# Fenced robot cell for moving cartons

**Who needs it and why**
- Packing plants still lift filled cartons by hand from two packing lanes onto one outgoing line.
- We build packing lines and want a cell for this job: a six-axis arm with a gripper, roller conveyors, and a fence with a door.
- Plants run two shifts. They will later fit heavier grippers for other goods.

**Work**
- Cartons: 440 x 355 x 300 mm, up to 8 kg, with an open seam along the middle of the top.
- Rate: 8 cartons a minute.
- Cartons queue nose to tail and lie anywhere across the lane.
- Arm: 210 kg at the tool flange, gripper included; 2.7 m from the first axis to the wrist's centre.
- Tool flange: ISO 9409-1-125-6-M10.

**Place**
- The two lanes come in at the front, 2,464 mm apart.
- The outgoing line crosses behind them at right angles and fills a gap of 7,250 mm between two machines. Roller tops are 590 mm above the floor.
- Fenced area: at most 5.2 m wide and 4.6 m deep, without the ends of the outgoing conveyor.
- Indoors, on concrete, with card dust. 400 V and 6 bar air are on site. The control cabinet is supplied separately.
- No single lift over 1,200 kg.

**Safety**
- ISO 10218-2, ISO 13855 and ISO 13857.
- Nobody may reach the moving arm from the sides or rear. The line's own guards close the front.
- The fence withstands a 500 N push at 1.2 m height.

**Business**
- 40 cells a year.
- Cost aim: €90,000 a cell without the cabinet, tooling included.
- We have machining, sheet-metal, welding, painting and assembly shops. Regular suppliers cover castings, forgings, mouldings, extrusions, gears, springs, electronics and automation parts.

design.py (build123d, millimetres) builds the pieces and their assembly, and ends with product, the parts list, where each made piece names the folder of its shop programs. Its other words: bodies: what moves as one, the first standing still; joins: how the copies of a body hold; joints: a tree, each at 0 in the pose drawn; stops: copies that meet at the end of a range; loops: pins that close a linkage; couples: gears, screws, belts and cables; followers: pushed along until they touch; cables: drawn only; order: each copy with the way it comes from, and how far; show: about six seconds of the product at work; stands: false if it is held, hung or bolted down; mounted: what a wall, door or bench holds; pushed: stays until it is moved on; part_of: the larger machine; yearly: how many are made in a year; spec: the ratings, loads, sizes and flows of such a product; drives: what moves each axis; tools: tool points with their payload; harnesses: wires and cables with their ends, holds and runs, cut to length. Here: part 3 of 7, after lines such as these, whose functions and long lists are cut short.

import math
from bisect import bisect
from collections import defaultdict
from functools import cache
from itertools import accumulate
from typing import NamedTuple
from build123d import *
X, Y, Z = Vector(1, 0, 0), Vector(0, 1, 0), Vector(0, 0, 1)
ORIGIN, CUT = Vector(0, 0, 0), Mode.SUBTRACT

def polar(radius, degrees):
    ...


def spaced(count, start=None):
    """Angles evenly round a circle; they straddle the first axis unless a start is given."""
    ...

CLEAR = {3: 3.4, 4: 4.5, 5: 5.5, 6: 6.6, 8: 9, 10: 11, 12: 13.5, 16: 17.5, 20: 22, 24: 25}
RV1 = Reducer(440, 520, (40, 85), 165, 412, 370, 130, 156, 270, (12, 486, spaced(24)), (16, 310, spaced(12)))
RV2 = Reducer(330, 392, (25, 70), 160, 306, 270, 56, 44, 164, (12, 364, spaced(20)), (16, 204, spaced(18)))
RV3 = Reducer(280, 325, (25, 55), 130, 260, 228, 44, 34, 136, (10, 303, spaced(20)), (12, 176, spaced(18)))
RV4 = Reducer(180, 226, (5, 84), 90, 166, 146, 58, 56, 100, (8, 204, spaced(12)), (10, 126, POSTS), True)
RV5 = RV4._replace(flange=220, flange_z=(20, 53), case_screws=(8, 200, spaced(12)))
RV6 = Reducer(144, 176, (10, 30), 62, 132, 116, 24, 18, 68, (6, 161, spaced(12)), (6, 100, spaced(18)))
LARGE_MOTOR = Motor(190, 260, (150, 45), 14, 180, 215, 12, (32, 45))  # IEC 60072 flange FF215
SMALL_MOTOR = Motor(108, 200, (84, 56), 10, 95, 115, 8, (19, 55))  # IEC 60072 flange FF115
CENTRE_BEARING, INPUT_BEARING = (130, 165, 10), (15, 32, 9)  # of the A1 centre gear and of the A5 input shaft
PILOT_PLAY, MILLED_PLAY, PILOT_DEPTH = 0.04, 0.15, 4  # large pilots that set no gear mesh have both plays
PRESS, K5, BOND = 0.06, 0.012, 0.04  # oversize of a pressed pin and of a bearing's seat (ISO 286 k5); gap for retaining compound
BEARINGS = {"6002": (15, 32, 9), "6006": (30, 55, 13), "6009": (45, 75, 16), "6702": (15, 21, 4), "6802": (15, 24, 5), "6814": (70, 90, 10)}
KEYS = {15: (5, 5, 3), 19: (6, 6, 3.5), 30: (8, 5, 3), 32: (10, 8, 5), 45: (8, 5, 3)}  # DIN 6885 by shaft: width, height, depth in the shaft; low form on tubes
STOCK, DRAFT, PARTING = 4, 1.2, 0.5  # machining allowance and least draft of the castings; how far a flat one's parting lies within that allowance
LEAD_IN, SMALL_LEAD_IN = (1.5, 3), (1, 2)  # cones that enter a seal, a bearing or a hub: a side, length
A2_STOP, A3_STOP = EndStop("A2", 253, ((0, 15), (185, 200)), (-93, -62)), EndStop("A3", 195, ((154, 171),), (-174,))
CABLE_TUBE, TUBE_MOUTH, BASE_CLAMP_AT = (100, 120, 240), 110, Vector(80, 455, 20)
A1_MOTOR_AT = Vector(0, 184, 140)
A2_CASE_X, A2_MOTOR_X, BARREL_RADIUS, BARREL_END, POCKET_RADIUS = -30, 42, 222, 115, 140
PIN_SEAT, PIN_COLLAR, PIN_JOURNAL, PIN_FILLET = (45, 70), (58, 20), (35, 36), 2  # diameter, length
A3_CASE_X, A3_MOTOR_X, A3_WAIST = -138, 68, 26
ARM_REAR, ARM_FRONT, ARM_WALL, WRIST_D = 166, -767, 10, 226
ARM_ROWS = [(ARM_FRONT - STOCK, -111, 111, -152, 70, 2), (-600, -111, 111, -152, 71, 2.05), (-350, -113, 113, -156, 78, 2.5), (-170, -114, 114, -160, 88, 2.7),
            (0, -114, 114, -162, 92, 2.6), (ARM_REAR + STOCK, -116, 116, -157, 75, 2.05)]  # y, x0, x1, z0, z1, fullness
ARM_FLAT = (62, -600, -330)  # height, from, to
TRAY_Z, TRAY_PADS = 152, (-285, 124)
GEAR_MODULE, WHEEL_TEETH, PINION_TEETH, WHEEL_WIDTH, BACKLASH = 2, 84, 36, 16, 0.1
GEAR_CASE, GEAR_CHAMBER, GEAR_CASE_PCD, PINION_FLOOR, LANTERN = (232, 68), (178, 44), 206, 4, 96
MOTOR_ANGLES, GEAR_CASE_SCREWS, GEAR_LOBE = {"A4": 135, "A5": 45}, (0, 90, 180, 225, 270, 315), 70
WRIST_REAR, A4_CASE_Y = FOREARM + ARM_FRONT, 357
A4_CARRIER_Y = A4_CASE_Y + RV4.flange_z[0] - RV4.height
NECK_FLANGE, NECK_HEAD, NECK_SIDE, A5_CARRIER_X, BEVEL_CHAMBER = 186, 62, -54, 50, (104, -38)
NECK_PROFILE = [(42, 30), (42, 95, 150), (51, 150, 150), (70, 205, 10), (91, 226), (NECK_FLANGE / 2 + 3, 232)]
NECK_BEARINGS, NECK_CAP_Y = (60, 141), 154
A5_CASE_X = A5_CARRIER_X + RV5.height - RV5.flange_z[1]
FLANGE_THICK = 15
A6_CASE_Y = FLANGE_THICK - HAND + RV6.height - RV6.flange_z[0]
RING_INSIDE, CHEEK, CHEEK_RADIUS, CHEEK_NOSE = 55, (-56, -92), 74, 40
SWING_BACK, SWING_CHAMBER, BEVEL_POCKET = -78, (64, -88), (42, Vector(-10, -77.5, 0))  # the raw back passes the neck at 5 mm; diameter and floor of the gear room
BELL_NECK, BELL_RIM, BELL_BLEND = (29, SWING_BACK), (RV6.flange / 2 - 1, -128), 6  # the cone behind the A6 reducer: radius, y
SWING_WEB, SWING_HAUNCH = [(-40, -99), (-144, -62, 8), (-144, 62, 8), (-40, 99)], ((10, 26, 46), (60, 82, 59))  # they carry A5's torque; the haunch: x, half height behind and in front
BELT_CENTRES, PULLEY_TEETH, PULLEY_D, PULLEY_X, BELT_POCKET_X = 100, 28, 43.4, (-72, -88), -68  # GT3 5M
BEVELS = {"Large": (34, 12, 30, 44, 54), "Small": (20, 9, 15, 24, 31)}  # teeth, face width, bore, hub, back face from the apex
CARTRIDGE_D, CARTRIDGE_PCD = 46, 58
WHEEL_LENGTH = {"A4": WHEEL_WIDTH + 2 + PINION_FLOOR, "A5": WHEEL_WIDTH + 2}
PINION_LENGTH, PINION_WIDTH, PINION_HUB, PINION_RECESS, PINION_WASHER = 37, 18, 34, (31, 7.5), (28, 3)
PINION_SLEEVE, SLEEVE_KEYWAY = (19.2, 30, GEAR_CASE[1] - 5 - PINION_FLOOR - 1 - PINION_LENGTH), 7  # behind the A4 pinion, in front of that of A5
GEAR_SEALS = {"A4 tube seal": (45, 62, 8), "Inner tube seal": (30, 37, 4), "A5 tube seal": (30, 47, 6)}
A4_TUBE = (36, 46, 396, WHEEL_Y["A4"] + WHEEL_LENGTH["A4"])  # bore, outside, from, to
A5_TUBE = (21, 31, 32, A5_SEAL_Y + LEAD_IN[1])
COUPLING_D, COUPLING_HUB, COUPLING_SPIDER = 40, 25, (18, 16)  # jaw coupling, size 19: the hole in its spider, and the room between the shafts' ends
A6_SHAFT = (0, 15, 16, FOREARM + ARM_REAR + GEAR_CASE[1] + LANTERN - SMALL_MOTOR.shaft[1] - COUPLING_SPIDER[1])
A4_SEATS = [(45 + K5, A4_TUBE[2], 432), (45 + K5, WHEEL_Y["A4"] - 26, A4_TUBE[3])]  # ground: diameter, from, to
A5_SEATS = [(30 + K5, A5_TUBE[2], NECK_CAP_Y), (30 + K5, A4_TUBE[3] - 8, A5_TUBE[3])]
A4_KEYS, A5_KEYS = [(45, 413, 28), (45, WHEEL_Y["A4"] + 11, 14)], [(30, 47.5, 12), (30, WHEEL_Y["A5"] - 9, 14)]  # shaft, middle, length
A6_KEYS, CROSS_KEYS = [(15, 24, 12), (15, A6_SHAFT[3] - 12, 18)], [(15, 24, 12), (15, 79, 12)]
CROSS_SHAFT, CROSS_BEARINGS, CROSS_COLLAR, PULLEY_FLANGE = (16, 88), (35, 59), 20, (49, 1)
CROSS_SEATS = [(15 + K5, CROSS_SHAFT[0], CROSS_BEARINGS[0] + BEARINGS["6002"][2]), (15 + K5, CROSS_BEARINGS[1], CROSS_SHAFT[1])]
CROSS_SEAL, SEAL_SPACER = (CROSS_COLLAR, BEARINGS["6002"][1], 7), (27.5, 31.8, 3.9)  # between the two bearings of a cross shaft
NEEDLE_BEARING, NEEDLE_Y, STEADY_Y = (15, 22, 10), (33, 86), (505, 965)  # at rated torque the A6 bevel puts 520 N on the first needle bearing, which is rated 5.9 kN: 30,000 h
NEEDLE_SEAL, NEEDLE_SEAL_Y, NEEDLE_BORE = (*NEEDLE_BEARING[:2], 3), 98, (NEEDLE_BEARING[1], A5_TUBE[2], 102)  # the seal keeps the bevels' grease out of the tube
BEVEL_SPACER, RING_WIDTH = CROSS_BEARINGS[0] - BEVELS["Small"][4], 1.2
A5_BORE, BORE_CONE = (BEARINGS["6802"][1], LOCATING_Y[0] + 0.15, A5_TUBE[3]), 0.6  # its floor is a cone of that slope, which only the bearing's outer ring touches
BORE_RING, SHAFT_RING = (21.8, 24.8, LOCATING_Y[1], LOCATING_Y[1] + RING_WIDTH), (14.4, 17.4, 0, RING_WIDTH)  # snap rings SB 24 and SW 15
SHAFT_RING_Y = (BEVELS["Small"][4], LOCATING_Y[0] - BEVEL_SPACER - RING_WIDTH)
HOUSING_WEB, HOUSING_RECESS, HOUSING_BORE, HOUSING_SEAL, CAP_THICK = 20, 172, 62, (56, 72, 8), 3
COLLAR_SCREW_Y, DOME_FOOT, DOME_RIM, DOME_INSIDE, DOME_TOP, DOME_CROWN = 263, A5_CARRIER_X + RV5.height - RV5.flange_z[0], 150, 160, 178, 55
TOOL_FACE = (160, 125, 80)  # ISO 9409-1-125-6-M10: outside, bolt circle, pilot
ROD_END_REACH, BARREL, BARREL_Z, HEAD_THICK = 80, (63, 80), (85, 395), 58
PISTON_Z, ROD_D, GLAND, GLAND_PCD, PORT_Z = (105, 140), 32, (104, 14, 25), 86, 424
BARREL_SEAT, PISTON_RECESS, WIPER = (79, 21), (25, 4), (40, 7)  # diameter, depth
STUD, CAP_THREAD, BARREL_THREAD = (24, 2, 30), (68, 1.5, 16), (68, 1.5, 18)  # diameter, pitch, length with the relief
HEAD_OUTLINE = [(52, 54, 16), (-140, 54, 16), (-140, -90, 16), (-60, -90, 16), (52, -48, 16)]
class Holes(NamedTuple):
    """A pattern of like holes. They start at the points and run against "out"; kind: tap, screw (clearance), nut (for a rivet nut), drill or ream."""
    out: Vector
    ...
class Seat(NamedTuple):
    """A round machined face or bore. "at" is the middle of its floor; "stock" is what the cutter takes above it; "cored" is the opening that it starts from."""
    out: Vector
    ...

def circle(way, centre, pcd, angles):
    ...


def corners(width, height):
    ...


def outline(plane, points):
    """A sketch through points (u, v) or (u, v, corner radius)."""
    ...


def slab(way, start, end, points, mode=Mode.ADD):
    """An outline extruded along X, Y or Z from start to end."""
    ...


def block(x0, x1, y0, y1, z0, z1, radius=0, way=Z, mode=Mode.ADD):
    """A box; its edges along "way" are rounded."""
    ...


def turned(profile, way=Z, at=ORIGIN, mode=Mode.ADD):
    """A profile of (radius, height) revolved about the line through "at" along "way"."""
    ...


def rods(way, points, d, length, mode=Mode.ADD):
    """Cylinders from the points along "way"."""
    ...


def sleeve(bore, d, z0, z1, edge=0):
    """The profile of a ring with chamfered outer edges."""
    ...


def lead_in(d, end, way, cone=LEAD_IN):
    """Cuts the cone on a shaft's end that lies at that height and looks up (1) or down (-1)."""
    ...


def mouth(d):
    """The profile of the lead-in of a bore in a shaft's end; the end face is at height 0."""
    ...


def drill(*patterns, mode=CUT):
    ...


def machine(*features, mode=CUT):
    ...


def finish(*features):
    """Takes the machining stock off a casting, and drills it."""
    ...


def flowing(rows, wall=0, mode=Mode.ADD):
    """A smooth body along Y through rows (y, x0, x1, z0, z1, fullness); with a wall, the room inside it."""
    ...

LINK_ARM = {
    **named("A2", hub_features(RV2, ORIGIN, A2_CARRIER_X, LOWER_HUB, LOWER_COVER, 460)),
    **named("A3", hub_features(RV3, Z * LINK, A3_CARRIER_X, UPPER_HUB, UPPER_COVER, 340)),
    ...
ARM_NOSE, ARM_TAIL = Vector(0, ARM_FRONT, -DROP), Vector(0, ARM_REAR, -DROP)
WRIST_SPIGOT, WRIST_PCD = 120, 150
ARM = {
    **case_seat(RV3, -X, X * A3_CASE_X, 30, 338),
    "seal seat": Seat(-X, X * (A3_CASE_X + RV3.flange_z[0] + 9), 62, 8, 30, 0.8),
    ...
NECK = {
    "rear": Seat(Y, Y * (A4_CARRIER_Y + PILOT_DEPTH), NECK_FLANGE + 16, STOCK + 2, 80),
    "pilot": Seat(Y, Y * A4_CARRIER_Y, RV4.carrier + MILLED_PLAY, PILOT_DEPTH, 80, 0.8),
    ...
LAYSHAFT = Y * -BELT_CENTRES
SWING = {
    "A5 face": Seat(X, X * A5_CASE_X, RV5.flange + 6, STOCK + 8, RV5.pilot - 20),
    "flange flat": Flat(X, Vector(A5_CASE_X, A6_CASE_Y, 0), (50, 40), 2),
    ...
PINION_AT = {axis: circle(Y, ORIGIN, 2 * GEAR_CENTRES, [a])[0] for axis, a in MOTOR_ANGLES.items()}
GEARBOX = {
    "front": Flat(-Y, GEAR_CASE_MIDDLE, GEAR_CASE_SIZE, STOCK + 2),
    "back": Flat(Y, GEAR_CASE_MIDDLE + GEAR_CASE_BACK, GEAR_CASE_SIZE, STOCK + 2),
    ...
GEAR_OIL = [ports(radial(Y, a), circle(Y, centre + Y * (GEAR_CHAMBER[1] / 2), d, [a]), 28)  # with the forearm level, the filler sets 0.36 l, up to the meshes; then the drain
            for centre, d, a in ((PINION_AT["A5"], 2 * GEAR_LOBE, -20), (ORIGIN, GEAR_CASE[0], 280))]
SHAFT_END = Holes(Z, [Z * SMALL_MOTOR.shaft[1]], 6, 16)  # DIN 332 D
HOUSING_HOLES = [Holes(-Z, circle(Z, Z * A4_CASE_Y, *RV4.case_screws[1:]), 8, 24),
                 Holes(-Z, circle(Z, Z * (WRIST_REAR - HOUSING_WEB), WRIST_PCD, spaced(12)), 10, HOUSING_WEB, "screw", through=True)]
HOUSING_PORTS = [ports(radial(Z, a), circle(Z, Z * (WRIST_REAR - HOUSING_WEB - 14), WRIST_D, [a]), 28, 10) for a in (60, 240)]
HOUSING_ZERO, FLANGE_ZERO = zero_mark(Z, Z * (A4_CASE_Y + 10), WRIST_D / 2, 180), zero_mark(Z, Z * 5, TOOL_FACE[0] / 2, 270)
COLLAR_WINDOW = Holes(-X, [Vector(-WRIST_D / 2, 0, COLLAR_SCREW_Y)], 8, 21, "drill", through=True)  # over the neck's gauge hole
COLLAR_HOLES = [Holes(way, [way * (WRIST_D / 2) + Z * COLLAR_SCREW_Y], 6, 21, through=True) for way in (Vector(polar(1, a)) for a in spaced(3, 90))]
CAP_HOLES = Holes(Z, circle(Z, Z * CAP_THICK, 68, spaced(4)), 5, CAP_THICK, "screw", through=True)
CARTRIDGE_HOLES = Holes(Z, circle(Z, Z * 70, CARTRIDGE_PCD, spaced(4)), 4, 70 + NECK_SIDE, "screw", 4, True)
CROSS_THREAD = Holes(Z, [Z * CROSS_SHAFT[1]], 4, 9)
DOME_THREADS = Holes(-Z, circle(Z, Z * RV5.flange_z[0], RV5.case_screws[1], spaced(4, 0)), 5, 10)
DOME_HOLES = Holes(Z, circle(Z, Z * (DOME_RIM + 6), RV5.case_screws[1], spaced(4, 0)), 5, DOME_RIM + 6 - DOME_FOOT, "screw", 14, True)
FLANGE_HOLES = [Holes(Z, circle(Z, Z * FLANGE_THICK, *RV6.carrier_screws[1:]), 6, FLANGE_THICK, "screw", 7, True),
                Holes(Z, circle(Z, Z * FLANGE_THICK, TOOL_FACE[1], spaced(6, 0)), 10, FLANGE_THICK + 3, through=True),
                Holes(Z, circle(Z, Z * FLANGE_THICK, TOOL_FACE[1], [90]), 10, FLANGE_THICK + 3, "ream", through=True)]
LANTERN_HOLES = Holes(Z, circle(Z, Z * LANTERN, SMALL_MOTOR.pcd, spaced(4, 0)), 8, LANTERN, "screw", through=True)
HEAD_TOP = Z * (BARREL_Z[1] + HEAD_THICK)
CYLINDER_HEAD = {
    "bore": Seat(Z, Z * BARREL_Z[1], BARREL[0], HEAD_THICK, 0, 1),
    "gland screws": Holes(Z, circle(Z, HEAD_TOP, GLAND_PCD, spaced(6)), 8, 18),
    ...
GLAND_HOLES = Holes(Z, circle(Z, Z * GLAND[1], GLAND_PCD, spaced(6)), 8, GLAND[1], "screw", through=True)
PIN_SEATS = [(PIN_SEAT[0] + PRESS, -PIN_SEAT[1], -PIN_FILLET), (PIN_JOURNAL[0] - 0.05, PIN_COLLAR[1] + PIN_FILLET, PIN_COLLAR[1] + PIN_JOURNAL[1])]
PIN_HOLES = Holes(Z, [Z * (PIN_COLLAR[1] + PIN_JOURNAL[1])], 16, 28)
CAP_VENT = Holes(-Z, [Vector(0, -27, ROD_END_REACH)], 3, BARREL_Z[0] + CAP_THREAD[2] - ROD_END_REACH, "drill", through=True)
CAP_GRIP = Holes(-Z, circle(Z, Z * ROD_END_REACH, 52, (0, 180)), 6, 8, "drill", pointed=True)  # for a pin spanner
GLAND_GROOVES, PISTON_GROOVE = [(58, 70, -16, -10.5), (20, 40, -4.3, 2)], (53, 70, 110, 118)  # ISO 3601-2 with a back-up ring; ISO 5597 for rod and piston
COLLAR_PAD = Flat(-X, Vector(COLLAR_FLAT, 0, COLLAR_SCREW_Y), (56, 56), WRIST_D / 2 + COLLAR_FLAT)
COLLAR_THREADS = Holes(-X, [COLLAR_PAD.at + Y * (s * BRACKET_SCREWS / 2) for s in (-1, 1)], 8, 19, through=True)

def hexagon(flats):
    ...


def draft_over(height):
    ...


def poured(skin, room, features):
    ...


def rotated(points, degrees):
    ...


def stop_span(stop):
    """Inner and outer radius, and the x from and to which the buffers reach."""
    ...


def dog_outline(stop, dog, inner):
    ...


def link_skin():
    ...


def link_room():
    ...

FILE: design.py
def make_link_arm():
    with BuildPart() as link:
        poured(link_skin(), link_room(), LINK_ARM)
    return link.part


@cache
def arm_skin():
    face = A3_CASE_X - STOCK
    with BuildPart() as skin:
        flowing(ARM_ROWS)
        height, start, end = ARM_FLAT
        slab(X, -120, 120, [(start - 30, height + 14), (start, height, 30), (end - 60, height + 5, 30), (end, height + 30), (start - 30, height + 30)], CUT)
        turned([(0, face), (164, face), (163, -104, 2), (149, -103, 2), (148, -88, 6), (136, -76, 6), (133, A3_MOTOR_X + STOCK), (0, A3_MOTOR_X + STOCK)], X)
        for y in TRAY_PADS:
            extrude(outline(Plane(origin=(0, y, 50)), [(*p, 14) for p in corners(112, 32)]), TRAY_Z + STOCK - 50, dir=Z, taper=2)
        turned([(0, A3_MOTOR_X + STOCK), (136, A3_MOTOR_X + STOCK), (150, 130), (0, 130)], X, mode=CUT)
        rods(-Y, [ARM_TAIL + Y * STOCK], GEAR_CASE[0] + 4, 26)
        inner, _, tip, _ = stop_span(A3_STOP)
        slab(X, tip, face, dog_outline(A3_STOP, *A3_STOP.dogs, inner))
        slab(X, face, -50, dog_outline(A3_STOP, *A3_STOP.dogs, 156))
    return skin.part


@cache
def arm_room():
    with BuildPart() as room:
        flowing([(y, x0, x1, z0, z1 - 8, n) for y, x0, x1, z0, z1, n in ARM_ROWS], ARM_WALL)
        turned(sleeve(0, 246, -98, 40, 8), X)
        block(-130, 130, ARM_FRONT - 10, ARM_FRONT + 32, -170, 100, mode=CUT)
        block(-130, 130, ARM_REAR - 28, ARM_REAR + 10, -170, 100, mode=CUT)
        turned([(0, A3_MOTOR_X - 28), (140, A3_MOTOR_X - 28), (162, 130), (0, 130)], X, mode=CUT)
        rods(-X, [X * -96], 330, 60, CUT)
        rods(Y, [ARM_NOSE - Y * 50], 100, 100)
        rods(-Y, [ARM_TAIL + Y * 50], 54, 100)
        turned([(0, -170), (RV3.pilot / 2 - STOCK, -170), (RV3.pilot / 2 - STOCK, -116), (26, -116), (26, 20), (85, 20), (85, 170), (0, 170)], X)
    return room.part


def make_arm():
    with BuildPart() as arm:
        poured(arm_skin(), arm_room(), ARM)
    return arm.part


@cache
def neck_skin():
    rear, left, right = A4_CARRIER_Y + PILOT_DEPTH + STOCK, A5_CARRIER_X + STOCK, NECK_SIDE - STOCK
    with BuildPart() as skin:
        turned([(0, 30), *NECK_PROFILE, (NECK_FLANGE / 2 + 3, rear), (0, rear)], Y)
        turned([(0, right), (48, right), (NECK_HEAD, -42, 10), (NECK_HEAD + 1, 10, 10), (RV5.carrier / 2, 22, 6), (RV5.carrier / 2, left), (0, left)], X)
    return skin.part


@cache
def neck_room():
    with BuildPart() as room:
        turned([(0, 0), (24, 0), (24, NECK_CAP_Y + STOCK), (42, NECK_CAP_Y + STOCK, 2), (54, 200, 20), (54, 230, 20), (50, 250), (50, 330), (0, 330)], Y)
        turned([(0, -100), (19, -100), (19, BEVEL_CHAMBER[1] + STOCK), (48, BEVEL_CHAMBER[1] + STOCK, 5), (48, 100), (0, 100)], X)
    return room.part


def make_wrist_neck():
    with BuildPart() as neck:
        poured(neck_skin(), neck_room(), NECK)
    return neck.part


@cache
def swing_skin():
    front, (rim, rim_y), pocket = A6_CASE_Y - STOCK, BELL_RIM, BEVEL_POCKET[0] / 2
    with BuildPart() as skin:
        brim = 2 * rim - BELL_NECK[0], 2 * rim_y - SWING_BACK
        bell = turned([(0, brim[1]), brim, BELL_NECK, (0, SWING_BACK)], Y)
        haunch = loft([outline(Plane.YZ.offset(x), [(SWING_BACK - 2, -rear, 12), (front + 2, -fore), (front + 2, fore), (SWING_BACK - 2, rear, 12)]).face() for x, rear, fore in SWING_HAUNCH], ruled=True)
        fillet([e for e in new_edges(bell, haunch, combined=skin.part) if e.center().X < RING_INSIDE and e.center().Y < SWING_BACK - 3], BELL_BLEND)
        turned([(0, front), (RV6.flange / 2, front), (rim, rim_y + 6), (2 * rim, 0), (0, 0)], Y, mode=Mode.INTERSECT)
        turned([(0, RING_INSIDE), (RV5.flange / 2, RING_INSIDE, 5), (RV5.flange / 2, A5_CASE_X + STOCK), (0, A5_CASE_X + STOCK)], X)
        slab(X, RING_INSIDE + 1, A5_CASE_X - 2, SWING_WEB)
        slab(X, -60, 60, [(SWING_BACK, -24, 10), (-135, -46), (-135, 46), (SWING_BACK, 24, 10)])
        turned([(0, -4), (pocket + 9, -4), (pocket + 1, 6, 4), (0, 6)], Y, BEVEL_POCKET[1])
        extrude(cheek_outline(CHEEK[1] - STOCK), CHEEK[0] - CHEEK[1] + STOCK, dir=X)
    return skin.part


def cheek_outline(x):
    """Two circles and their tangents, round the belt."""
    lean = math.degrees(math.asin((CHEEK_RADIUS - CHEEK_NOSE) / BELT_CENTRES))
    (a, b), (c, d) = polar(CHEEK_RADIUS, 90 + lean), polar(CHEEK_NOSE, 90 + lean)
    with BuildSketch(Plane.YZ.offset(x)) as cheek:
        with BuildLine():
            ThreePointArc((a, -b), (CHEEK_RADIUS, 0), (a, b))
            Line((a, b), (c - BELT_CENTRES, d))
            ThreePointArc((c - BELT_CENTRES, d), (-CHEEK_NOSE - BELT_CENTRES, 0), (c - BELT_CENTRES, -d))
            Line((c - BELT_CENTRES, -d), (a, -b))
        make_face()
    return cheek.sketch


@cache
def swing_room():
    with BuildPart() as room:
        rods(X, [X * (RING_INSIDE - 1)], RV5.pilot - 2 * STOCK, 80)
        rods(-X, [X * (CHEEK[0] + 1)], 82, 80)
        r, floor = SWING_CHAMBER[0] / 2 - STOCK, STOCK - SWING_CHAMBER[1]
        turned([(0, floor), (r, floor, 5), (r, 141), (RV6.pilot / 2 - STOCK, 141), (RV6.pilot / 2 - STOCK, 180), (0, 180)], -Y)
    return room.part


def make_swing_frame():
    with BuildPart() as swing:
        poured(swing_skin(), swing_room(), SWING)
    return swing.part


# ---------------------------------------------------------------- Bearings, keys and seals


@cache
def make_inner_ring(kind):
    bore, d, width = BEARINGS[kind]
    with BuildPart() as ring:
        turned(sleeve(bore, bore + 0.3 * (d - bore), 0, width))
    return ring.part


@cache
def make_outer_ring(kind):
    """With its balls and shields as one band."""
    bore, d, width = BEARINGS[kind]
    with BuildPart() as ring:
        turned(sleeve(d - 0.3 * (d - bore), d, 0, width, 0.3))
        turned(sleeve(bore + 0.3 * (d - bore) + 0.06, d - 1, 0.6, width - 0.6))
    return ring.part


def plain_ring(bore, d, length, edge=0.3):
    with BuildPart() as ring:
        turned(sleeve(bore, d, 0, length, edge))
    return ring.part


def lip_seal(bore, d, width):
    """DIN 3760 radial shaft seal, as it is before lip and jacket are pressed."""
    r, outer = bore / 2 - 0.4, d / 2 + 0.15
    with BuildPart() as seal:
        turned([(r + 1, 0), (outer, 0), (outer, width), (outer - 2, width), (outer - 2, 2), (r + 3, 2), (r + 2.5, width - 1), (r, width - 1), (r, width - 2)])
    return seal.part


def make_a1_tube_seal():
    return lip_seal(CABLE_TUBE[1], 150, 12)


def make_a3_input_seal():
    return lip_seal(35, 62, 8)


def make_a4_input_seal():
    return lip_seal(*HOUSING_SEAL)


def make_gear_seal(name):
    return lip_seal(*GEAR_SEALS[name])


@cache
def make_cross_shaft_seal():
    return lip_seal(*CROSS_SEAL)


@cache
def make_needle_bearing():
    """The drawn cup is over size until it is pressed in. Cup and needles as one ring"""
    bore, d, width = NEEDLE_BEARING
    return plain_ring(bore + 0.03, d + 0.04, width, 0.8)


def make_needle_seal():
    """As it is before lip and jacket are pressed."""
    bore, d, width = NEEDLE_SEAL
    r, outer = bore / 2 - 0.4, d / 2 + 0.15
    with BuildPart() as seal:
        turned([(r + 1, 0), (outer, 0), (outer, width), (outer - 1, width), (outer - 1, 1), (r + 1.6, 1), (r + 1, width - 0.4), (r, width - 0.4), (r, width - 1)])
    return seal.part


@cache
def make_snap_ring(bore, d, start, end):
    with BuildPart() as ring:
        turned(sleeve(bore, d, start, end))
        block(0, d, -1, 1, start, end, mode=CUT)
    return ring.part


@cache
def make_key(width, length):
    """DIN 6885 A, 5 high; it stands on x = 0 and lies along z."""
    with BuildPart() as key:
        with BuildSketch(Plane.YZ):
            SlotOverall(length, width, rotation=90)
        extrude(amount=5)
    return key.part


def key_outline(shaft, middle, length):
    width, _, depth = KEYS[shaft]
    with BuildSketch(Plane.YZ.offset(shaft / 2 - depth)) as slot:
        with Locations((0, middle)):
            SlotOverall(length, width, rotation=90)
    return slot.sketch


def keyed(shaft, middle, length, mode):
    """A key on a bought shaft, or the seat for one in a made shaft."""
    extrude(key_outline(shaft, middle, length), KEYS[shaft][1], dir=X, mode=mode)


def keyway_top(shaft):
    return shaft / 2 + KEYS[shaft][1] - KEYS[shaft][2] + 0.3


def keyway(shaft, z0, z1, width=0):
    half = (width or KEYS[shaft][0]) / 2
    block(0, keyway_top(shaft), -half, half, z0, z1, mode=CUT)


@cache
def make_dowel(d, length):
    return plain_ring(0, d, length, 0.1 * d)


def make_diamond_pin():
    """Its head bears on two narrow lands, square to the line that leads to the round dowel."""
    shank, head = 8.03 / 2, 7.99 / 2  # 8 s6, pressed into aluminium; 8 g6
    with BuildPart() as pin:
        turned([(0, 0), (shank - 0.8, 0), (shank, 0.8), (shank, 10), (head, 10), (head, 19.2), (head - 0.8, 20), (0, 20)])
        for side in (-1, 1):
            slab(Z, 10, 20, [(side * x, y) for x, y in ((0.5, -5), (2.8, 0), (0.5, 5), (5, 5), (5, -5))], CUT)
    return pin.part


def grub(size, length):
    with BuildPart() as screw:
        turned([(0, -length), (size / 2 - 0.6, -length), (size / 2, 0.6 - length), (size / 2, 0), (0, 0)])
        slab(Z, -size / 2, 0, hexagon(size / 2), CUT)
    return screw.part


@cache
def make_set_screw():
    return grub(6, 16)


@cache
def make_oil_plug():
    return grub(12, 12)


@cache
def make_grease_plug():
    return grub(10, 8)


# ---------------------------------------------------------------- Servo motors


def octagon(flats, cut):
    half = flats / 2
    return [p for a in spaced(4, 0) for p in rotated([(half, cut - half), (half, half - cut)], a)]


def motor_room(m):
    """Stator diameter, where the rear shield begins, and the bearings' size."""
    return round(0.8 * m.square), m.cap[1] - m.length + 12, (m.shaft[0] + 3, 2 * m.shaft[0] + 6, 10)


def motor_sockets(m):
    """Mouth and direction of the power socket and of the resolver socket."""
    if m is LARGE_MOTOR:
        return [(Vector(-10, m.square / 2 + 17, z), X) for z in (-122, -160)]
    way = Vector(polar(1, 45))
    return [(way * (m.cap[0] / 2 + 8) + Z * (z - m.length), way) for z in (40, 14)]

@cache
def make_motor_housing(m):
    stator, shield, bearing = motor_room(m)
    half, rear, notch = m.square / 2, m.cap[1] - m.length, m.pcd / 2 / math.sqrt(2) - 1.1 * m.screw
    with BuildPart() as housing:
        slab(Z, -m.flange, 0, octagon(m.square, m.square / 16))
        slab(Z, rear, -m.flange, [p for a in spaced(4, 0) for p in rotated([(half, -notch, 3), (half, notch, 3), (notch, notch, m.screw)], a)])
        slab(Z, -m.length, rear, [(*p, 8) for p in octagon(m.cap[0], 0.29 * m.cap[0])])
        chamfer(housing.faces().sort_by(Axis.Z)[0].edges(), 3)
        turned(sleeve(0, m.pilot - PILOT_PLAY, -1, PILOT_DEPTH, 0.5))
        for (mouth, way), d in zip(motor_sockets(m), (26 if m is LARGE_MOTOR else 19, 15)):
            rods(-way, [mouth], d, 30 if m is LARGE_MOTOR else 14)
            if m is LARGE_MOTOR:
                block(-44, -22, half - 1, half + 31, mouth.Z - 14, mouth.Z + 14, 5)
        turned([(0, 4 - m.length), (0.4 * m.cap[0], 4 - m.length), (0.4 * m.cap[0], rear), (bearing[1] / 2, rear), (bearing[1] / 2, shield), (stator / 2, shield),
                (stator / 2, -12), (bearing[1] / 2, -12), (bearing[1] / 2, -2), (bearing[0] / 2 + 0.2, -2), (bearing[0] / 2 + 0.2, 5), (0, 5)], mode=CUT)
        drill(Holes(-Z, circle(Z, Z * -m.flange, m.pcd, spaced(4)), m.screw, m.flange, "screw"))
    return housing.part


@cache
def make_motor_stator(m):
    d, shield, _ = motor_room(m)
    with BuildPart() as stator:
        turned(sleeve(0.58 * d, d, shield + 20, -32))
        turned(sleeve(0.64 * d, 0.92 * d, shield + 3, -15, 4))
    return stator.part


@cache
def make_motor_rotor(m):
    d, shield, bearing = motor_room(m)
    shaft, length = m.shaft
    with BuildPart() as rotor:
        turned([(0, 6 - m.length), (bearing[0] / 2 - 0.02, 6 - m.length), (bearing[0] / 2 - 0.02, 5),
                ((shaft + K5) / 2, 5), ((shaft + K5) / 2, length - 1), (shaft / 2 - 1, length), (0, length)])
        turned(sleeve(0, 0.58 * d - 1.6, shield + 20, -32))
        turned(sleeve(0, bearing[0] + 6, shield + 0.1, -12.1))
        keyed(shaft, length / 2 + 3, length - 13, Mode.ADD)
        if m is SMALL_MOTOR:
            drill(SHAFT_END)
    return rotor.part


@cache
def make_motor_bearing(m):
    return plain_ring(*motor_room(m)[2])


@cache
def make_motor_brake(m):
    """Coil body, armature, and lining against the end plate."""
    bore, d = motor_room(m)[2][0] + 0.4, 0.8 * m.cap[0]
    with BuildPart() as brake:
        turned(sleeve(bore, d, 9, 24))
        turned(sleeve(bore, d - 14, 0, 9))
        turned(sleeve(bore, d - 2, 0, 3))
    return brake.part


@cache
def make_motor_resolver(m):
    return plain_ring(motor_room(m)[2][0] + 0.4, 0.55 * m.cap[0], 14, 1)


# ---------------------------------------------------------------- Cycloidal reducers; discs and cranks stand still in their carrier


def levels(rv):
    """Heights of the planet wheels' back, the holding flange, the two discs, the output flange, its bearing's end and the case's end."""
    return [round(f * rv.height) for f in (0.13, 0.16, 0.36, 0.5, 0.64, 0.8, 0.94)]


def crank_spots(rv):
    return circle(Z, ORIGIN, rv.crank_pcd, spaced(3, 0))


def post_outline(rv, angle, more=0):
    inner, outer = 0.37 * rv.carrier - more, 0.495 * rv.carrier + more
    half = 27 + math.degrees(more / inner)
    return [*(polar(outer, angle + half * k / 2) for k in range(-2, 3)), polar(inner, angle + half), polar(inner, angle - half)]


def carrier_holes(rv):
    size, pcd, angles = rv.carrier_screws
    if rv.bolted_through:
        return Holes(-Z, circle(Z, Z * levels(rv)[1], pcd, angles), size, rv.height, "screw", size + 1, True)
    return Holes(Z, circle(Z, Z * rv.height, pcd, angles), size, 2 * size + 2)


@cache
def make_reducer_case(rv):
    _, _, discs, _, output, _, end = levels(rv)
    (size, pcd, angles), (low, high) = rv.case_screws, rv.flange_z
    with BuildPart() as case:
        turned(sleeve(rv.bore, rv.pilot - PILOT_PLAY, 0, end, 0.8))
        turned(sleeve(rv.bore, rv.flange, low, high, 1))
        rods(Z, circle(Z, Z * discs, rv.bore, spaced(40)), 0.024 * rv.bore, output - discs)
        out, face = (-Z, low) if rv is RV5 else (Z, high)
        drill(Holes(out, circle(Z, Z * face, pcd, angles), size, high - low, "screw", (size + 1) * rv.bolted_through))
        if rv is RV5:
            drill(DOME_THREADS)
    return case.part


@cache
def make_reducer_carrier(rv):
    _, hold, discs, _, output, _, _ = levels(rv)
    with BuildPart() as carrier:
        turned(sleeve(rv.hole, rv.carrier - PILOT_PLAY, hold, discs, 0.5))
        turned(sleeve(rv.hole if rv is RV1 or rv.bolted_through else 0, rv.carrier - PILOT_PLAY, output, rv.height, 0.5))
        for angle in spaced(3):
            slab(Z, discs, output, post_outline(rv, angle))
        if rv.bolted_through:
            turned(sleeve(rv.hole, BEVEL_CHAMBER[0] - PILOT_PLAY, rv.height - 1, rv.height + 3, 0.5))
        rods(Z, crank_spots(rv), 0.1 * rv.carrier, levels(rv)[5], CUT)
        drill(carrier_holes(rv))
    return carrier.part


@cache
def make_reducer_disc(rv):
    _, _, discs, middle, _, _, _ = levels(rv)
    throw, pin = 0.005 * rv.bore, 0.024 * rv.bore
    d = rv.bore - pin - 2 * throw - 0.6
    with BuildPart() as disc:
        turned(sleeve(rv.hole + 3 * throw, d, 0.3, middle - discs - 0.3))
        rods(Z, circle(Z, ORIGIN, d + pin, spaced(39, 0)), 2.6 * pin, middle, CUT)
        rods(Z, crank_spots(rv), 0.14 * rv.carrier + 2.2 * throw, middle, CUT)
        for angle in spaced(3):
            slab(Z, 0, middle, post_outline(rv, angle, throw + 0.3), CUT)
    return disc.part


@cache
def make_reducer_crank(rv):
    wheel, _, discs, _, output, end, _ = levels(rv)
    with BuildPart() as crank:
        turned(sleeve(0, rv.crank_pcd - rv.sun - 0.4, 2, wheel, 0.5))
        turned(sleeve(0, 0.1 * rv.carrier, 2, end))
        turned(sleeve(0, 0.14 * rv.carrier, discs, output))
    return crank.part


@cache
def make_reducer_bearing(rv):
    return plain_ring(rv.carrier, rv.bore, levels(rv)[5] - levels(rv)[4], 0.8)


@cache
def make_reducer_seal(rv):
    return lip_seal(rv.carrier, rv.bore, round(0.1 * rv.height))


def input_socket(face):
    """The keyed sleeve for a large motor whose flange is at that height."""
    shaft, length = LARGE_MOTOR.shaft
    turned(sleeve(0, 44, face + 7, face + length + 2, 1))
    rods(Z, [Z * face], shaft + BOND, length + 0.5, CUT)
    keyway(shaft, face, face + length)


def make_a1_input():
    face = RV1.flange_z[0] - A1_MOTOR_AT.Z
    with BuildPart() as shaft:
        turned(sleeve(0, 36, face + 20, -10))
        turned(sleeve(0, 44, -20, -2, 1))
        input_socket(face)
    return shaft.part


def make_a1_centre_gear():
    with BuildPart() as gear:
        turned(sleeve(RV1.hole, 2 * A1_MOTOR_AT.Y - 44.4, -20, -2, 1))
        turned(sleeve(RV1.hole, RV1.sun, -10, levels(RV1)[1] - 0.1))
        turned(sleeve(CABLE_TUBE[1] + 2, RV1.hole - 0.06, -31, 45))
        turned(sleeve(CABLE_TUBE[1] + 2, 140, -21.9, 0))
    return gear.part


def make_a1_centre_bearing():
    return plain_ring(*CENTRE_BEARING)


def make_a5_input_bearing():
    return plain_ring(*INPUT_BEARING)


def make_a2_input():
    with BuildPart() as shaft:
        turned(sleeve(0, RV2.sun, 0, levels(RV2)[0] + 1, 1))
        input_socket(A2_CASE_X + RV2.flange_z[0] - A2_MOTOR_X)
    return shaft.part


def make_a3_input():
    face = A3_CASE_X + RV3.flange_z[0] - A3_MOTOR_X
    with BuildPart() as shaft:
        turned([(0, face + 46), (A3_WAIST / 2, face + 46), (A3_WAIST / 2, -80), (17.5, -60), (17.5, 1), (0, 1)])  # the waist passes 5 mm over the A4 tube
        turned(sleeve(0, RV3.sun, 0, levels(RV3)[0] + 1, 0.5))
        input_socket(face)
    return shaft.part


def make_a4_input():
    floor = A4_CARRIER_Y + RV4.height - A4_TUBE[2]
    with BuildPart() as hub:
        turned(sleeve(A4_TUBE[0], RV4.sun, floor - 34, 40, 1))
        turned(sleeve(A4_TUBE[0], RV4.hole - 0.06, 16, 30))  # its bearing, between two rings
        turned(sleeve(A4_TUBE[0], RV4.hole + 4, 12.4, 13.9))
        turned(sleeve(A4_TUBE[0], RV4.hole + 0.5, 32.1, 33.1))
        machine(Seat(Z, Z * (floor - 34), 45 + PILOT_PLAY, 34, lead=2))
        keyway(45, floor - 34, floor)
    return hub.part


def make_a5_input():
    apex = A5_CARRIER_X + RV5.height
    with BuildPart() as shaft:
        turned(sleeve(0, RV5.sun, 1, levels(RV5)[0], 0.5))
        turned(sleeve(0, 36, 5, apex - BEVELS["Large"][4]))
        turned(sleeve(0, RV5.hole - 0.06, 72, 86))  # its inner bearing
        turned(sleeve(0, 20, apex - DOME_INSIDE + 0.1, 2))
        turned(sleeve(0, INPUT_BEARING[0] - 0.04, apex - DOME_INSIDE - 8, 2, 0.5))
        turned(sleeve(0, 30, 5, apex - 28, 1))
        keyed(30, apex - 37.5, 14, Mode.ADD)
    return shaft.part


def make_a6_input():
    apex = BELT_CENTRES + A6_CASE_Y + RV6.flange_z[0]
    with BuildPart() as shaft:
        turned(sleeve(0, RV6.sun, apex + BEVELS["Small"][4], 21))
        turned(sleeve(0, RV6.hole - 0.06, 11, 21))  # its bearing, between two rings
        turned(sleeve(0, RV6.hole + 4, 8.4, 9.9))
        turned(sleeve(0, RV6.hole + 0.5, 22.1, 23.1))
        turned(sleeve(0, 15, 20, 24))
        turned(sleeve(0, 15, apex + 16, 0, 0.5))
        keyed(15, apex + 24, 12, Mode.ADD)
    return shaft.part


# ---------------------------------------------------------------- Gears and shafts of the wrist


def half_tooth(teeth, radius, backlash=BACKLASH):
    """Half the angle, in degrees, of a 20 degree involute tooth at that radius."""
    pitch, pressure = GEAR_MODULE * teeth / 2, math.radians(20)
    involute = lambda a: math.tan(a) - a
    return math.degrees((math.pi * GEAR_MODULE / 2 - backlash) / (2 * pitch) + involute(pressure) - involute(math.acos(min(pitch * math.cos(pressure) / radius, 1))))


def spur_outline(teeth, inside):
    pitch = GEAR_MODULE * teeth / 2
    radii = [pitch + GEAR_MODULE * k for k in (-1.25, -0.7, 0, 0.5, 1)]
    with BuildSketch() as wheel:
        with BuildLine():
            for a in spaced(teeth, 0):
                rising, falling = ([polar(r, a + s * half_tooth(teeth, r)) for r in radii] for s in (-1, 1))
                add([Edge.make_spline([Vector(p) for p in flank]) for flank in (rising, falling)])
                add([Edge.make_line(rising[-1], falling[-1]), Edge.make_line(falling[0], polar(radii[0], a + 360 / teeth - half_tooth(teeth, radii[0])))])
        make_face()
        Circle(inside / 2, mode=CUT)
    return wheel.sketch


def wheel_blank(shaft, length):
    tip, hub, bore, face = GEAR_MODULE * (WHEEL_TEETH + 2) / 2, shaft / 2 + 4.5, (shaft + BOND) / 2, length - WHEEL_WIDTH
    return [(bore + 0.3, 0), (hub, 0), (hub, face), (tip, face), (tip, length), (bore + 0.3, length), (bore, length - 0.3), (bore, 0.3)]


def wheel(shaft, length):
    with BuildPart() as gear:
        turned([(min(r, shaft), z) for r, z in wheel_blank(shaft, length)])
        extrude(Plane.XY.offset(length - WHEEL_WIDTH) * spur_outline(WHEEL_TEETH, shaft + 20), WHEEL_WIDTH, dir=Z)
        keyway(shaft, 0, length)
    return gear.part


def make_a4_wheel():
    return wheel(45, WHEEL_LENGTH["A4"])


def make_a5_wheel():
    return wheel(30, WHEEL_LENGTH["A5"])


def pinion_blank():
    tip, hub, bore = GEAR_MODULE * (PINION_TEETH + 2) / 2, PINION_HUB / 2, (SMALL_MOTOR.shaft[0] + BOND) / 2
    recess, floor = PINION_RECESS[0] / 2, PINION_RECESS[1]
    return [(recess, 0), (tip, 0), (tip, PINION_WIDTH), (hub, PINION_WIDTH), (hub, PINION_LENGTH - 0.5), (hub - 0.5, PINION_LENGTH), (bore + 0.3, PINION_LENGTH), (bore, PINION_LENGTH - 0.3),
            (bore, floor + 0.3), (bore + 0.3, floor), (recess, floor)]


@cache
def make_motor_pinion():
    bore = SMALL_MOTOR.shaft[0]
    with BuildPart() as pinion:
        turned([(min(r, PINION_HUB / 2 + 5), z) for r, z in pinion_blank()])
        extrude(spur_outline(PINION_TEETH, PINION_HUB), PINION_WIDTH, dir=Z)
        keyway(bore, 0, PINION_LENGTH)
    return pinion.part


@cache
def make_pinion_sleeve():
    with BuildPart() as spacer:
        turned(sleeve(*PINION_SLEEVE[:2], 0, PINION_SLEEVE[2], 0.3))
        keyway(SMALL_MOTOR.shaft[0], 0, PINION_SLEEVE[2], SLEEVE_KEYWAY)
    return spacer.part


@cache
def make_pinion_washer():
    """Draws pinion and sleeve against the shoulder of the motor's shaft."""
    return plain_ring(CLEAR[6], *PINION_WASHER, 0)


def mitre_gear(teeth, face, bore, hub, back):
    """A straight mitre gear with its apex at the origin and its hub toward +z."""
    cone, root = GEAR_MODULE * teeth / math.sqrt(2), -1.25 * GEAR_MODULE
    inner = 1 - face / cone
    spot = lambda height, f=1: (f * (cone + height) / math.sqrt(2), f * (cone - height) / math.sqrt(2))
    gap = []
    for side in (-1, 1):
        for height in (root, -0.5 * GEAR_MODULE, 0.3 * GEAR_MODULE, 1.15 * GEAR_MODULE)[::side]:
            r, z = spot(height)
            half = 180 / teeth - half_tooth(teeth * math.sqrt(2), cone + height, 2 * BACKLASH) * math.sqrt(2)
            gap.append(Vector(*polar(r, 180 / teeth + side * half), z))
    cutter = Solid.make_loft([Wire.make_polygon([p * f for p in gap]) for f in (inner - 0.04, 1.04)], ruled=True)
    with BuildPart() as gear:
        toe, heel, seat = spot(root - 0.6, inner), spot(root - 0.6), (bore + BOND) / 2
        turned([(seat, toe[1]), toe, spot(GEAR_MODULE, inner), spot(GEAR_MODULE), heel, (hub / 2, heel[1]), (hub / 2, back), (seat + 0.5, back), (seat, back - 0.5)])
        add([cutter.rotate(Axis.Z, a) for a in spaced(teeth, 0)], mode=CUT)
        keyway(bore, 0, back)
    return gear.part


@cache
def make_large_bevel():
    return mitre_gear(*BEVELS["Large"])


@cache
def make_small_bevel():
    return mitre_gear(*BEVELS["Small"])


def drive_tube(tube, seats, keys, cone=LEAD_IN):
    bore, d, start, end = tube
    turned(sleeve(bore, d, start, end))
    for seat, low, high in seats:
        turned(sleeve(seat, d + 1, low, high), mode=CUT)
    for height, way in ((start, -1), (end, 1)):
        lead_in(seats[0][0] if seats else d, height, way, cone)
    for key in keys:
        keyed(*key, CUT)


def make_a4_tube():
    with BuildPart() as tube:
        drive_tube(A4_TUBE, A4_SEATS, A4_KEYS)
        _, d, width = GEAR_SEALS["Inner tube seal"]
        turned([(0, 0), *mouth(d), (d / 2, -width), (0, -width)], Z, Z * A4_TUBE[3], CUT)
    return tube.part


def make_a5_tube():
    with BuildPart() as tube:
        drive_tube(A5_TUBE, A5_SEATS, A5_KEYS)
        for (d, low, high), way, end in zip((NEEDLE_BORE, A5_BORE), (-Z, Z), A5_TUBE[2:]):
            turned([(0, 0), *mouth(d), (d / 2, low - high), (0, low - high - BORE_CONE * d / 2)], way, Z * end, CUT)
        turned(sleeve(*BORE_RING), mode=CUT)
    return tube.part


def make_a6_shaft():
    with BuildPart() as shaft:
        drive_tube(A6_SHAFT, [], A6_KEYS, SMALL_LEAD_IN)
        for y in SHAFT_RING_Y:
            turned(sleeve(*SHAFT_RING), at=Z * y, mode=CUT)
    return shaft.part


def make_pinion_spacer():
    return plain_ring(30.1, 37, NECK_BEARINGS[0] - BEVELS["Large"][4])


def make_bearing_spacer():
    return plain_ring(30.1, 37, NECK_BEARINGS[1] - NECK_BEARINGS[0] - BEARINGS["6006"][2])


@cache
def make_bevel_spacer():
    return plain_ring(15.1, 20, BEVEL_SPACER)


@cache
def make_seal_spacer():
    return plain_ring(*SEAL_SPACER)


@cache
def make_cross_shaft():
    with BuildPart() as shaft:
        turned(sleeve(0, CROSS_SEATS[0][0], *CROSS_SHAFT, 0.5))
        r, start, end, (side, length) = CROSS_COLLAR / 2, CROSS_SEATS[0][2], CROSS_SEATS[1][1], SMALL_LEAD_IN
        turned([(0, start), (r - side, start), (r, start + length), (r, end - length), (r - side, end), (0, end)])
        for key in CROSS_KEYS:
            keyed(*key, CUT)
        drill(CROSS_THREAD)
    return shaft.part


@cache
def make_belt_pulley():
    start, end, bore = -PULLEY_X[0], -PULLEY_X[1], 15 + PILOT_PLAY
    with BuildPart() as pulley:
        turned(sleeve(bore, PULLEY_D, start, end))
        rods(Z, circle(Z, Z * start, PULLEY_D - 1, spaced(PULLEY_TEETH)), 3.1, end - start, CUT)
        turned(sleeve(bore, PULLEY_FLANGE[0], start - PULLEY_FLANGE[1], start))
        turned(sleeve(bore, 24, -BELT_POCKET_X, start))
        keyway(15, -BELT_POCKET_X, end)
    return pulley.part


@cache
def make_pulley_flange():
    """Keeps the pulley on its shaft, and comes off for a new belt."""
    return plain_ring(CLEAR[4], *PULLEY_FLANGE, 0)


@cache
def make_button_screw(size, length):
    """ISO 7380"""
    head, key_size = {4: (3.8, 2.5), 6: (5.25, 4)}[size]
    with BuildPart() as screw:
        turned([(0, -length), (size / 2 - 0.5, -length), (size / 2, 0.5 - length), (size / 2, 0), (head, 0), (head, 0.1 * size), (0.65 * size, 0.55 * size, 1.5), (0, 0.55 * size)])
        slab(Z, 0.2 * size, 0.55 * size, hexagon(key_size), CUT)
    return screw.part


def make_toothed_belt():
    """Drawn without its teeth"""
    with BuildPart() as belt:
        with BuildSketch(Plane.YZ):
            SlotCenterToCenter(BELT_CENTRES, PULLEY_D + 3.4)
            SlotCenterToCenter(BELT_CENTRES, PULLEY_D, mode=CUT)
        extrude(amount=7.5, both=True)
    return belt.part


def make_shaft_coupling():
    """Its origin is the end of the A6 shaft; each shaft ends flush with its hub."""
    hole, gap = COUPLING_SPIDER
    with BuildPart() as coupling:
        turned(sleeve(hole, COUPLING_D - 1, 0, gap))
        for shaft, start in ((A6_SHAFT[1], -COUPLING_HUB), (SMALL_MOTOR.shaft[0], gap)):
            turned(sleeve(shaft, COUPLING_D, start, start + COUPLING_HUB, 0.5))
            keyway(shaft, start, start + COUPLING_HUB)
    return coupling.part


# ---------------------------------------------------------------- Housings of the wrist


def gear_case_outline(y):
    with BuildSketch(Plane.XZ.offset(-y)) as plate:
        Circle(GEAR_CASE[0] / 2)
        with Locations(*[(p.X, p.Z) for p in PINION_AT.values()]):
            Circle(GEAR_LOBE)
        fillet([v for v in plate.vertices() if sum(abs(math.dist((v.X, v.Y), (p.X, p.Z)) - r) < 0.01 for p, r in [(ORIGIN, GEAR_CASE[0] / 2), *((p, GEAR_LOBE) for p in PINION_AT.values())]) > 1], 12)
    return plate.sketch


@cache
def gear_case_skin():
    with BuildPart() as skin:
        for way, height in ((Y, GEAR_CASE[1] + STOCK + PARTING), (-Y, STOCK - PARTING)):
            extrude(gear_case_outline(-PARTING), height, dir=way, taper=DRAFT)
    return skin.part


@cache
def gear_case_room():
    """The wheels' chamber, and the bores of the A5 tube's seal and of the A4 and A5 motors."""
    r, floor, rear = GEAR_CHAMBER[0] / 2 - STOCK, GEARBOX["chamber"].at.Y - STOCK, GEAR_CASE[1] + 20
    with BuildPart() as room:
        turned([(0, -20), (r, -20), (r, floor, 6), (0, floor)], Y)
        rods(Y, [ORIGIN], GEAR_SEALS["A5 tube seal"][1] - 2 * STOCK, rear)
        r, floor = SMALL_MOTOR.pilot / 2 - STOCK, PINION_FLOOR + STOCK
        for p in PINION_AT.values():
            turned([(0, floor), (r, floor, 6), (r, rear), (0, rear)], Y, p)
    return room.part


def make_gear_case():
    with BuildPart() as case:
        poured(gear_case_skin(), gear_case_room(), GEARBOX)
        drill(*GEAR_OIL)
    return case.part


def make_motor_lantern():
    """Sets the A6 motor back from its two neighbours, over the coupling"""
    pilot = SMALL_MOTOR.pilot / 2
    with BuildPart() as lantern:
        turned([(35, -4), (pilot - 0.52, -4), (pilot - PILOT_PLAY / 2, -3.5), (pilot - PILOT_PLAY / 2, 0), (64.5, 0), (65, 0.5), (65, LANTERN - 0.5), (64.5, LANTERN),
                (pilot + 0.8, LANTERN), (pilot, LANTERN - 0.8), (pilot, LANTERN - 5), (35, LANTERN - 5)])
        drill(LANTERN_HOLES)
    return lantern.part


def make_wrist_housing():
    r, spigot, web, pilot = WRIST_D / 2, (WRIST_SPIGOT - PILOT_PLAY) / 2, WRIST_REAR - HOUSING_WEB, RV4.pilot / 2
    with BuildPart() as housing:
        turned([(pilot + 1, A4_CASE_Y), (r - 1, A4_CASE_Y), (r, A4_CASE_Y + 1), (r, WRIST_REAR - 1), (r - 1, WRIST_REAR), (spigot, WRIST_REAR), (spigot, WRIST_REAR + 4.5),
                (spigot - 0.5, WRIST_REAR + 5), (HOUSING_BORE / 2, WRIST_REAR + 5), (HOUSING_BORE / 2, web + HOUSING_SEAL[2]), (HOUSING_SEAL[1] / 2, web + HOUSING_SEAL[2]), (HOUSING_SEAL[1] / 2, web + 0.8),
                (HOUSING_SEAL[1] / 2 + 0.8, web), (HOUSING_RECESS / 2, web), (HOUSING_RECESS / 2, A4_CASE_Y + 6), (pilot, A4_CASE_Y + 6), (pilot, A4_CASE_Y + 1)])
        drill(*HOUSING_HOLES, *HOUSING_PORTS, HOUSING_ZERO)
    return housing.part


def make_wrist_collar():
    """Covers the A4 reducer's screws and seal."""
    bore, front, rear = (NECK_FLANGE + 0.1) / 2, NECK["collar seat"].at.Y, A4_CARRIER_Y + PILOT_DEPTH
    with BuildPart() as collar:
        turned([(bore, front), (bore + 2, front), (WRIST_D / 2, front + 18, 20), (WRIST_D / 2, rear - 1), (WRIST_D / 2 - 1, rear), (bore + 1, rear), (bore, rear - 1)])
        finish(COLLAR_PAD, COLLAR_THREADS, *COLLAR_HOLES, COLLAR_WINDOW)
    return collar.part


def make_bearing_cap():
    with BuildPart() as cap:
        turned(sleeve(48, 80, 0, CAP_THICK))
        drill(CAP_HOLES)
    return cap.part


def make_cartridge():
    """Carries the cross shaft in the neck, and the cheek on its outside"""
    spigot, seat, bore, face = (CARTRIDGE_D - PILOT_PLAY) / 2, (BEARINGS["6814"][0] - BOND) / 2, (BEARINGS["6002"][1] + BOND) / 2, -NECK_SIDE
    with BuildPart() as cartridge:
        turned([(bore + 0.6, 34), (spigot - 0.5, 34), (spigot, 34.5), (spigot, face), (seat + 2, face), (seat + 2, 58), (seat, 58), (seat, 69.5), (seat - 0.5, 70),
                (14, 70), (14, 68), (bore, 68), (bore, 35.2)])
        drill(CARTRIDGE_HOLES)
    return cartridge.part


def clearance(holes, thickness):
    """Clearance holes for these threads, through a piece that lies on them."""
    return holes._replace(points=[p + holes.out * thickness for p in holes.points], depth=thickness, kind="screw", through=True)


def make_bearing_keeper():
    with BuildPart() as keeper:
        slab(X, BELT_POCKET_X - 2, BELT_POCKET_X, [(-122, -24, 19), (-54, -14, 5), (-54, 14, 5), (-122, 24, 19)])
        rods(-X, [LAYSHAFT + X * BELT_POCKET_X], 28, 2, CUT)
        drill(clearance(SWING["keeper screws"], 2))
    return keeper.part


def make_cheek_cover():
    with BuildPart() as cover:
        extrude(cheek_outline(CHEEK[1]), 3, dir=-X)
        drill(clearance(SWING["cover screws"], 3))
        rods(-X, [LAYSHAFT + Vector(CHEEK[1], -26, 0)], 4, 3, CUT)  # drains the belt's pocket
    return cover.part


def dome_outside():
    """As cast, from the rim's foot to the crown."""
    r, shoulder = RV5.flange / 2, DOME_RIM - 6
    return [(r, DOME_FOOT + 1), (r - draft_over(shoulder - DOME_FOOT - 1), shoulder), (r - 6, DOME_RIM), (DOME_CROWN, DOME_TOP, 200), (0, DOME_TOP)]


def make_wrist_dome():
    r, bore, seat, floor = RV5.flange / 2, RV5.pilot / 2, INPUT_BEARING[1] / 2, DOME_INSIDE + INPUT_BEARING[2]
    with BuildPart() as dome:
        turned([(bore + 1, DOME_FOOT), (r - 1, DOME_FOOT), *dome_outside(),
                (0, floor), (seat, floor), (seat, DOME_INSIDE + 0.5), (seat + 0.5, DOME_INSIDE), (DOME_CROWN, DOME_INSIDE), (bore, DOME_RIM - 4), (bore, DOME_FOOT + 1)])
        drill(DOME_HOLES)
    return dome.part


def make_tool_flange():
    r, bore, pilot = TOOL_FACE[0] / 2 - PILOT_PLAY / 2, TOOL_FACE[2] / 2, RV6.carrier / 2
    with BuildPart() as flange:
        turned([(pilot + 0.5, -3), (r - 0.5, -3), (r, -2.5), (r, FLANGE_THICK - 0.5), (r - 0.5, FLANGE_THICK), (bore + 0.5, FLANGE_THICK), (bore, FLANGE_THICK - 0.5), (bore, 0), (pilot, 0), (pilot, -2.5)])
        drill(*FLANGE_HOLES, FLANGE_ZERO)
    return flange.part


# ---------------------------------------------------------------- Counterbalance


@cache
def make_balancer_pin():
    seat, collar, journal, top = PIN_SEATS[0][0] / 2, PIN_COLLAR[0] / 2, PIN_SEATS[1][0] / 2, PIN_SEATS[1][2]
    with BuildPart() as pin:
        turned([(0, -PIN_SEAT[1]), (seat - 1, -PIN_SEAT[1]), (seat, 3 - PIN_SEAT[1]), (seat, 0, PIN_FILLET), (collar, 0), (collar, PIN_COLLAR[1]), (journal, PIN_COLLAR[1], PIN_FILLET),
                (journal, top - 1), (journal - 1, top), (0, top)])
        drill(PIN_HOLES)
    return pin.part


@cache
def make_pin_washer():
    return plain_ring(17, 50, 3, 0)


@cache
def make_rod_end():
    half, bore = PIN_JOURNAL[1] / 2 - 0.2, PIN_JOURNAL[0] / 2
    with BuildPart() as eye:
        turned(sleeve(0, 88, 3 - half, half - 3, 2), X)
        turned(sleeve(0, 46, -half, half), X)
        turned(sleeve(0, 38, 36, ROD_END_REACH, 2))
        turned([(0, -half), (bore + PIN_FILLET, -half), (bore, PIN_FILLET - half), (bore, half - PIN_FILLET), (bore + PIN_FILLET, half), (0, half)], X, mode=CUT)
        rods(-Z, [Z * ROD_END_REACH], 24, 34, CUT)
    return eye.part


def threaded_end(shoulder, way, thread=STUD):
    """The profile of a stud with its relief, from the shoulder outward."""
    r, (_, pitch, length) = thread[0] / 2, thread
    return [(radius, shoulder + way * z) for radius, z in ((r - 0.8 * pitch, 0), (r - 0.8 * pitch, 2 * pitch), (r, 2 * pitch), (r, length - 1.5), (r - 1.5, length), (0, length))]


def make_cylinder_cap():
    """Screwed into the barrel after honing. The room behind the piston is vented, so it needs no seal."""
    r, face = BARREL[1] / 2, BARREL_Z[0]
    with BuildPart() as cap:
        turned([*threaded_end(face, 1, CAP_THREAD)[::-1], (r, face), (r, ROD_END_REACH + 1), (r - 1, ROD_END_REACH), *threaded_end(ROD_END_REACH, -1)])
        drill(CAP_VENT, CAP_GRIP)
    return cap.part


def barrel_profile(bore, thread):
    r, seat, (start, shoulder), end = BARREL[1] / 2, (BARREL_SEAT[0] - PILOT_PLAY) / 2, BARREL_Z, BARREL_Z[1] + BARREL_SEAT[1]
    edge, floor = BARREL_THREAD[0] / 2 + 0.3, start + BARREL_THREAD[2]
    return [(edge, start), (r, start), (r, shoulder - 2), (seat, shoulder - 1), (seat, end - 1), (seat - 1, end), (bore / 2, end), (bore / 2, floor), (thread / 2, floor), (thread / 2, start + edge - thread / 2)]


def barrel_relief():
    d, pitch, length = BARREL_THREAD
    return d + 0.5, BARREL_Z[0] + length - 2 * pitch, BARREL_Z[0] + length


def make_cylinder_barrel():
    with BuildPart() as barrel:
        turned(barrel_profile(BARREL[0], BARREL_THREAD[0]))
        turned(sleeve(0, *barrel_relief()), mode=CUT)
    return barrel.part


def make_cylinder_head():
    with BuildPart() as head:
        slab(Z, BARREL_Z[1], HEAD_TOP.Z, HEAD_OUTLINE)
        machine(*CYLINDER_HEAD.values())
    return head.part

def make_gland():
    d, thick, reach = GLAND
    bore, spigot = ROD_D / 2 + 0.03, (BARREL[0] - PILOT_PLAY) / 2
    with BuildPart() as gland:
        turned([(bore + 0.8, -reach), (spigot - 1, -reach), (spigot, 1 - reach), (spigot, 0), (d / 2, 0), (d / 2, thick - 1), (d / 2 - 1, thick),
                (WIPER[0] / 2 + 0.5, thick), (WIPER[0] / 2, thick - 0.5), (WIPER[0] / 2, thick - WIPER[1]), (bore, thick - WIPER[1]), (bore, 0.8 - reach)])
        for groove in GLAND_GROOVES:
            turned(sleeve(*groove), mode=CUT)
        drill(GLAND_HOLES)
    return gland.part


def piston_profile(bore):
    recess, floor = PISTON_RECESS[0] / 2, PISTON_Z[1] - PISTON_RECESS[1]
    return [*sleeve(bore, BARREL[0] - 0.08, *PISTON_Z, 1)[:-1], (recess + 0.5, PISTON_Z[1]), (recess, PISTON_Z[1] - 0.5), (recess, floor), (bore / 2, floor)]


def make_piston():
    with BuildPart() as piston:
        turned(piston_profile(STUD[0]))
        turned(sleeve(*PISTON_GROOVE), mode=CUT)
    return piston.part
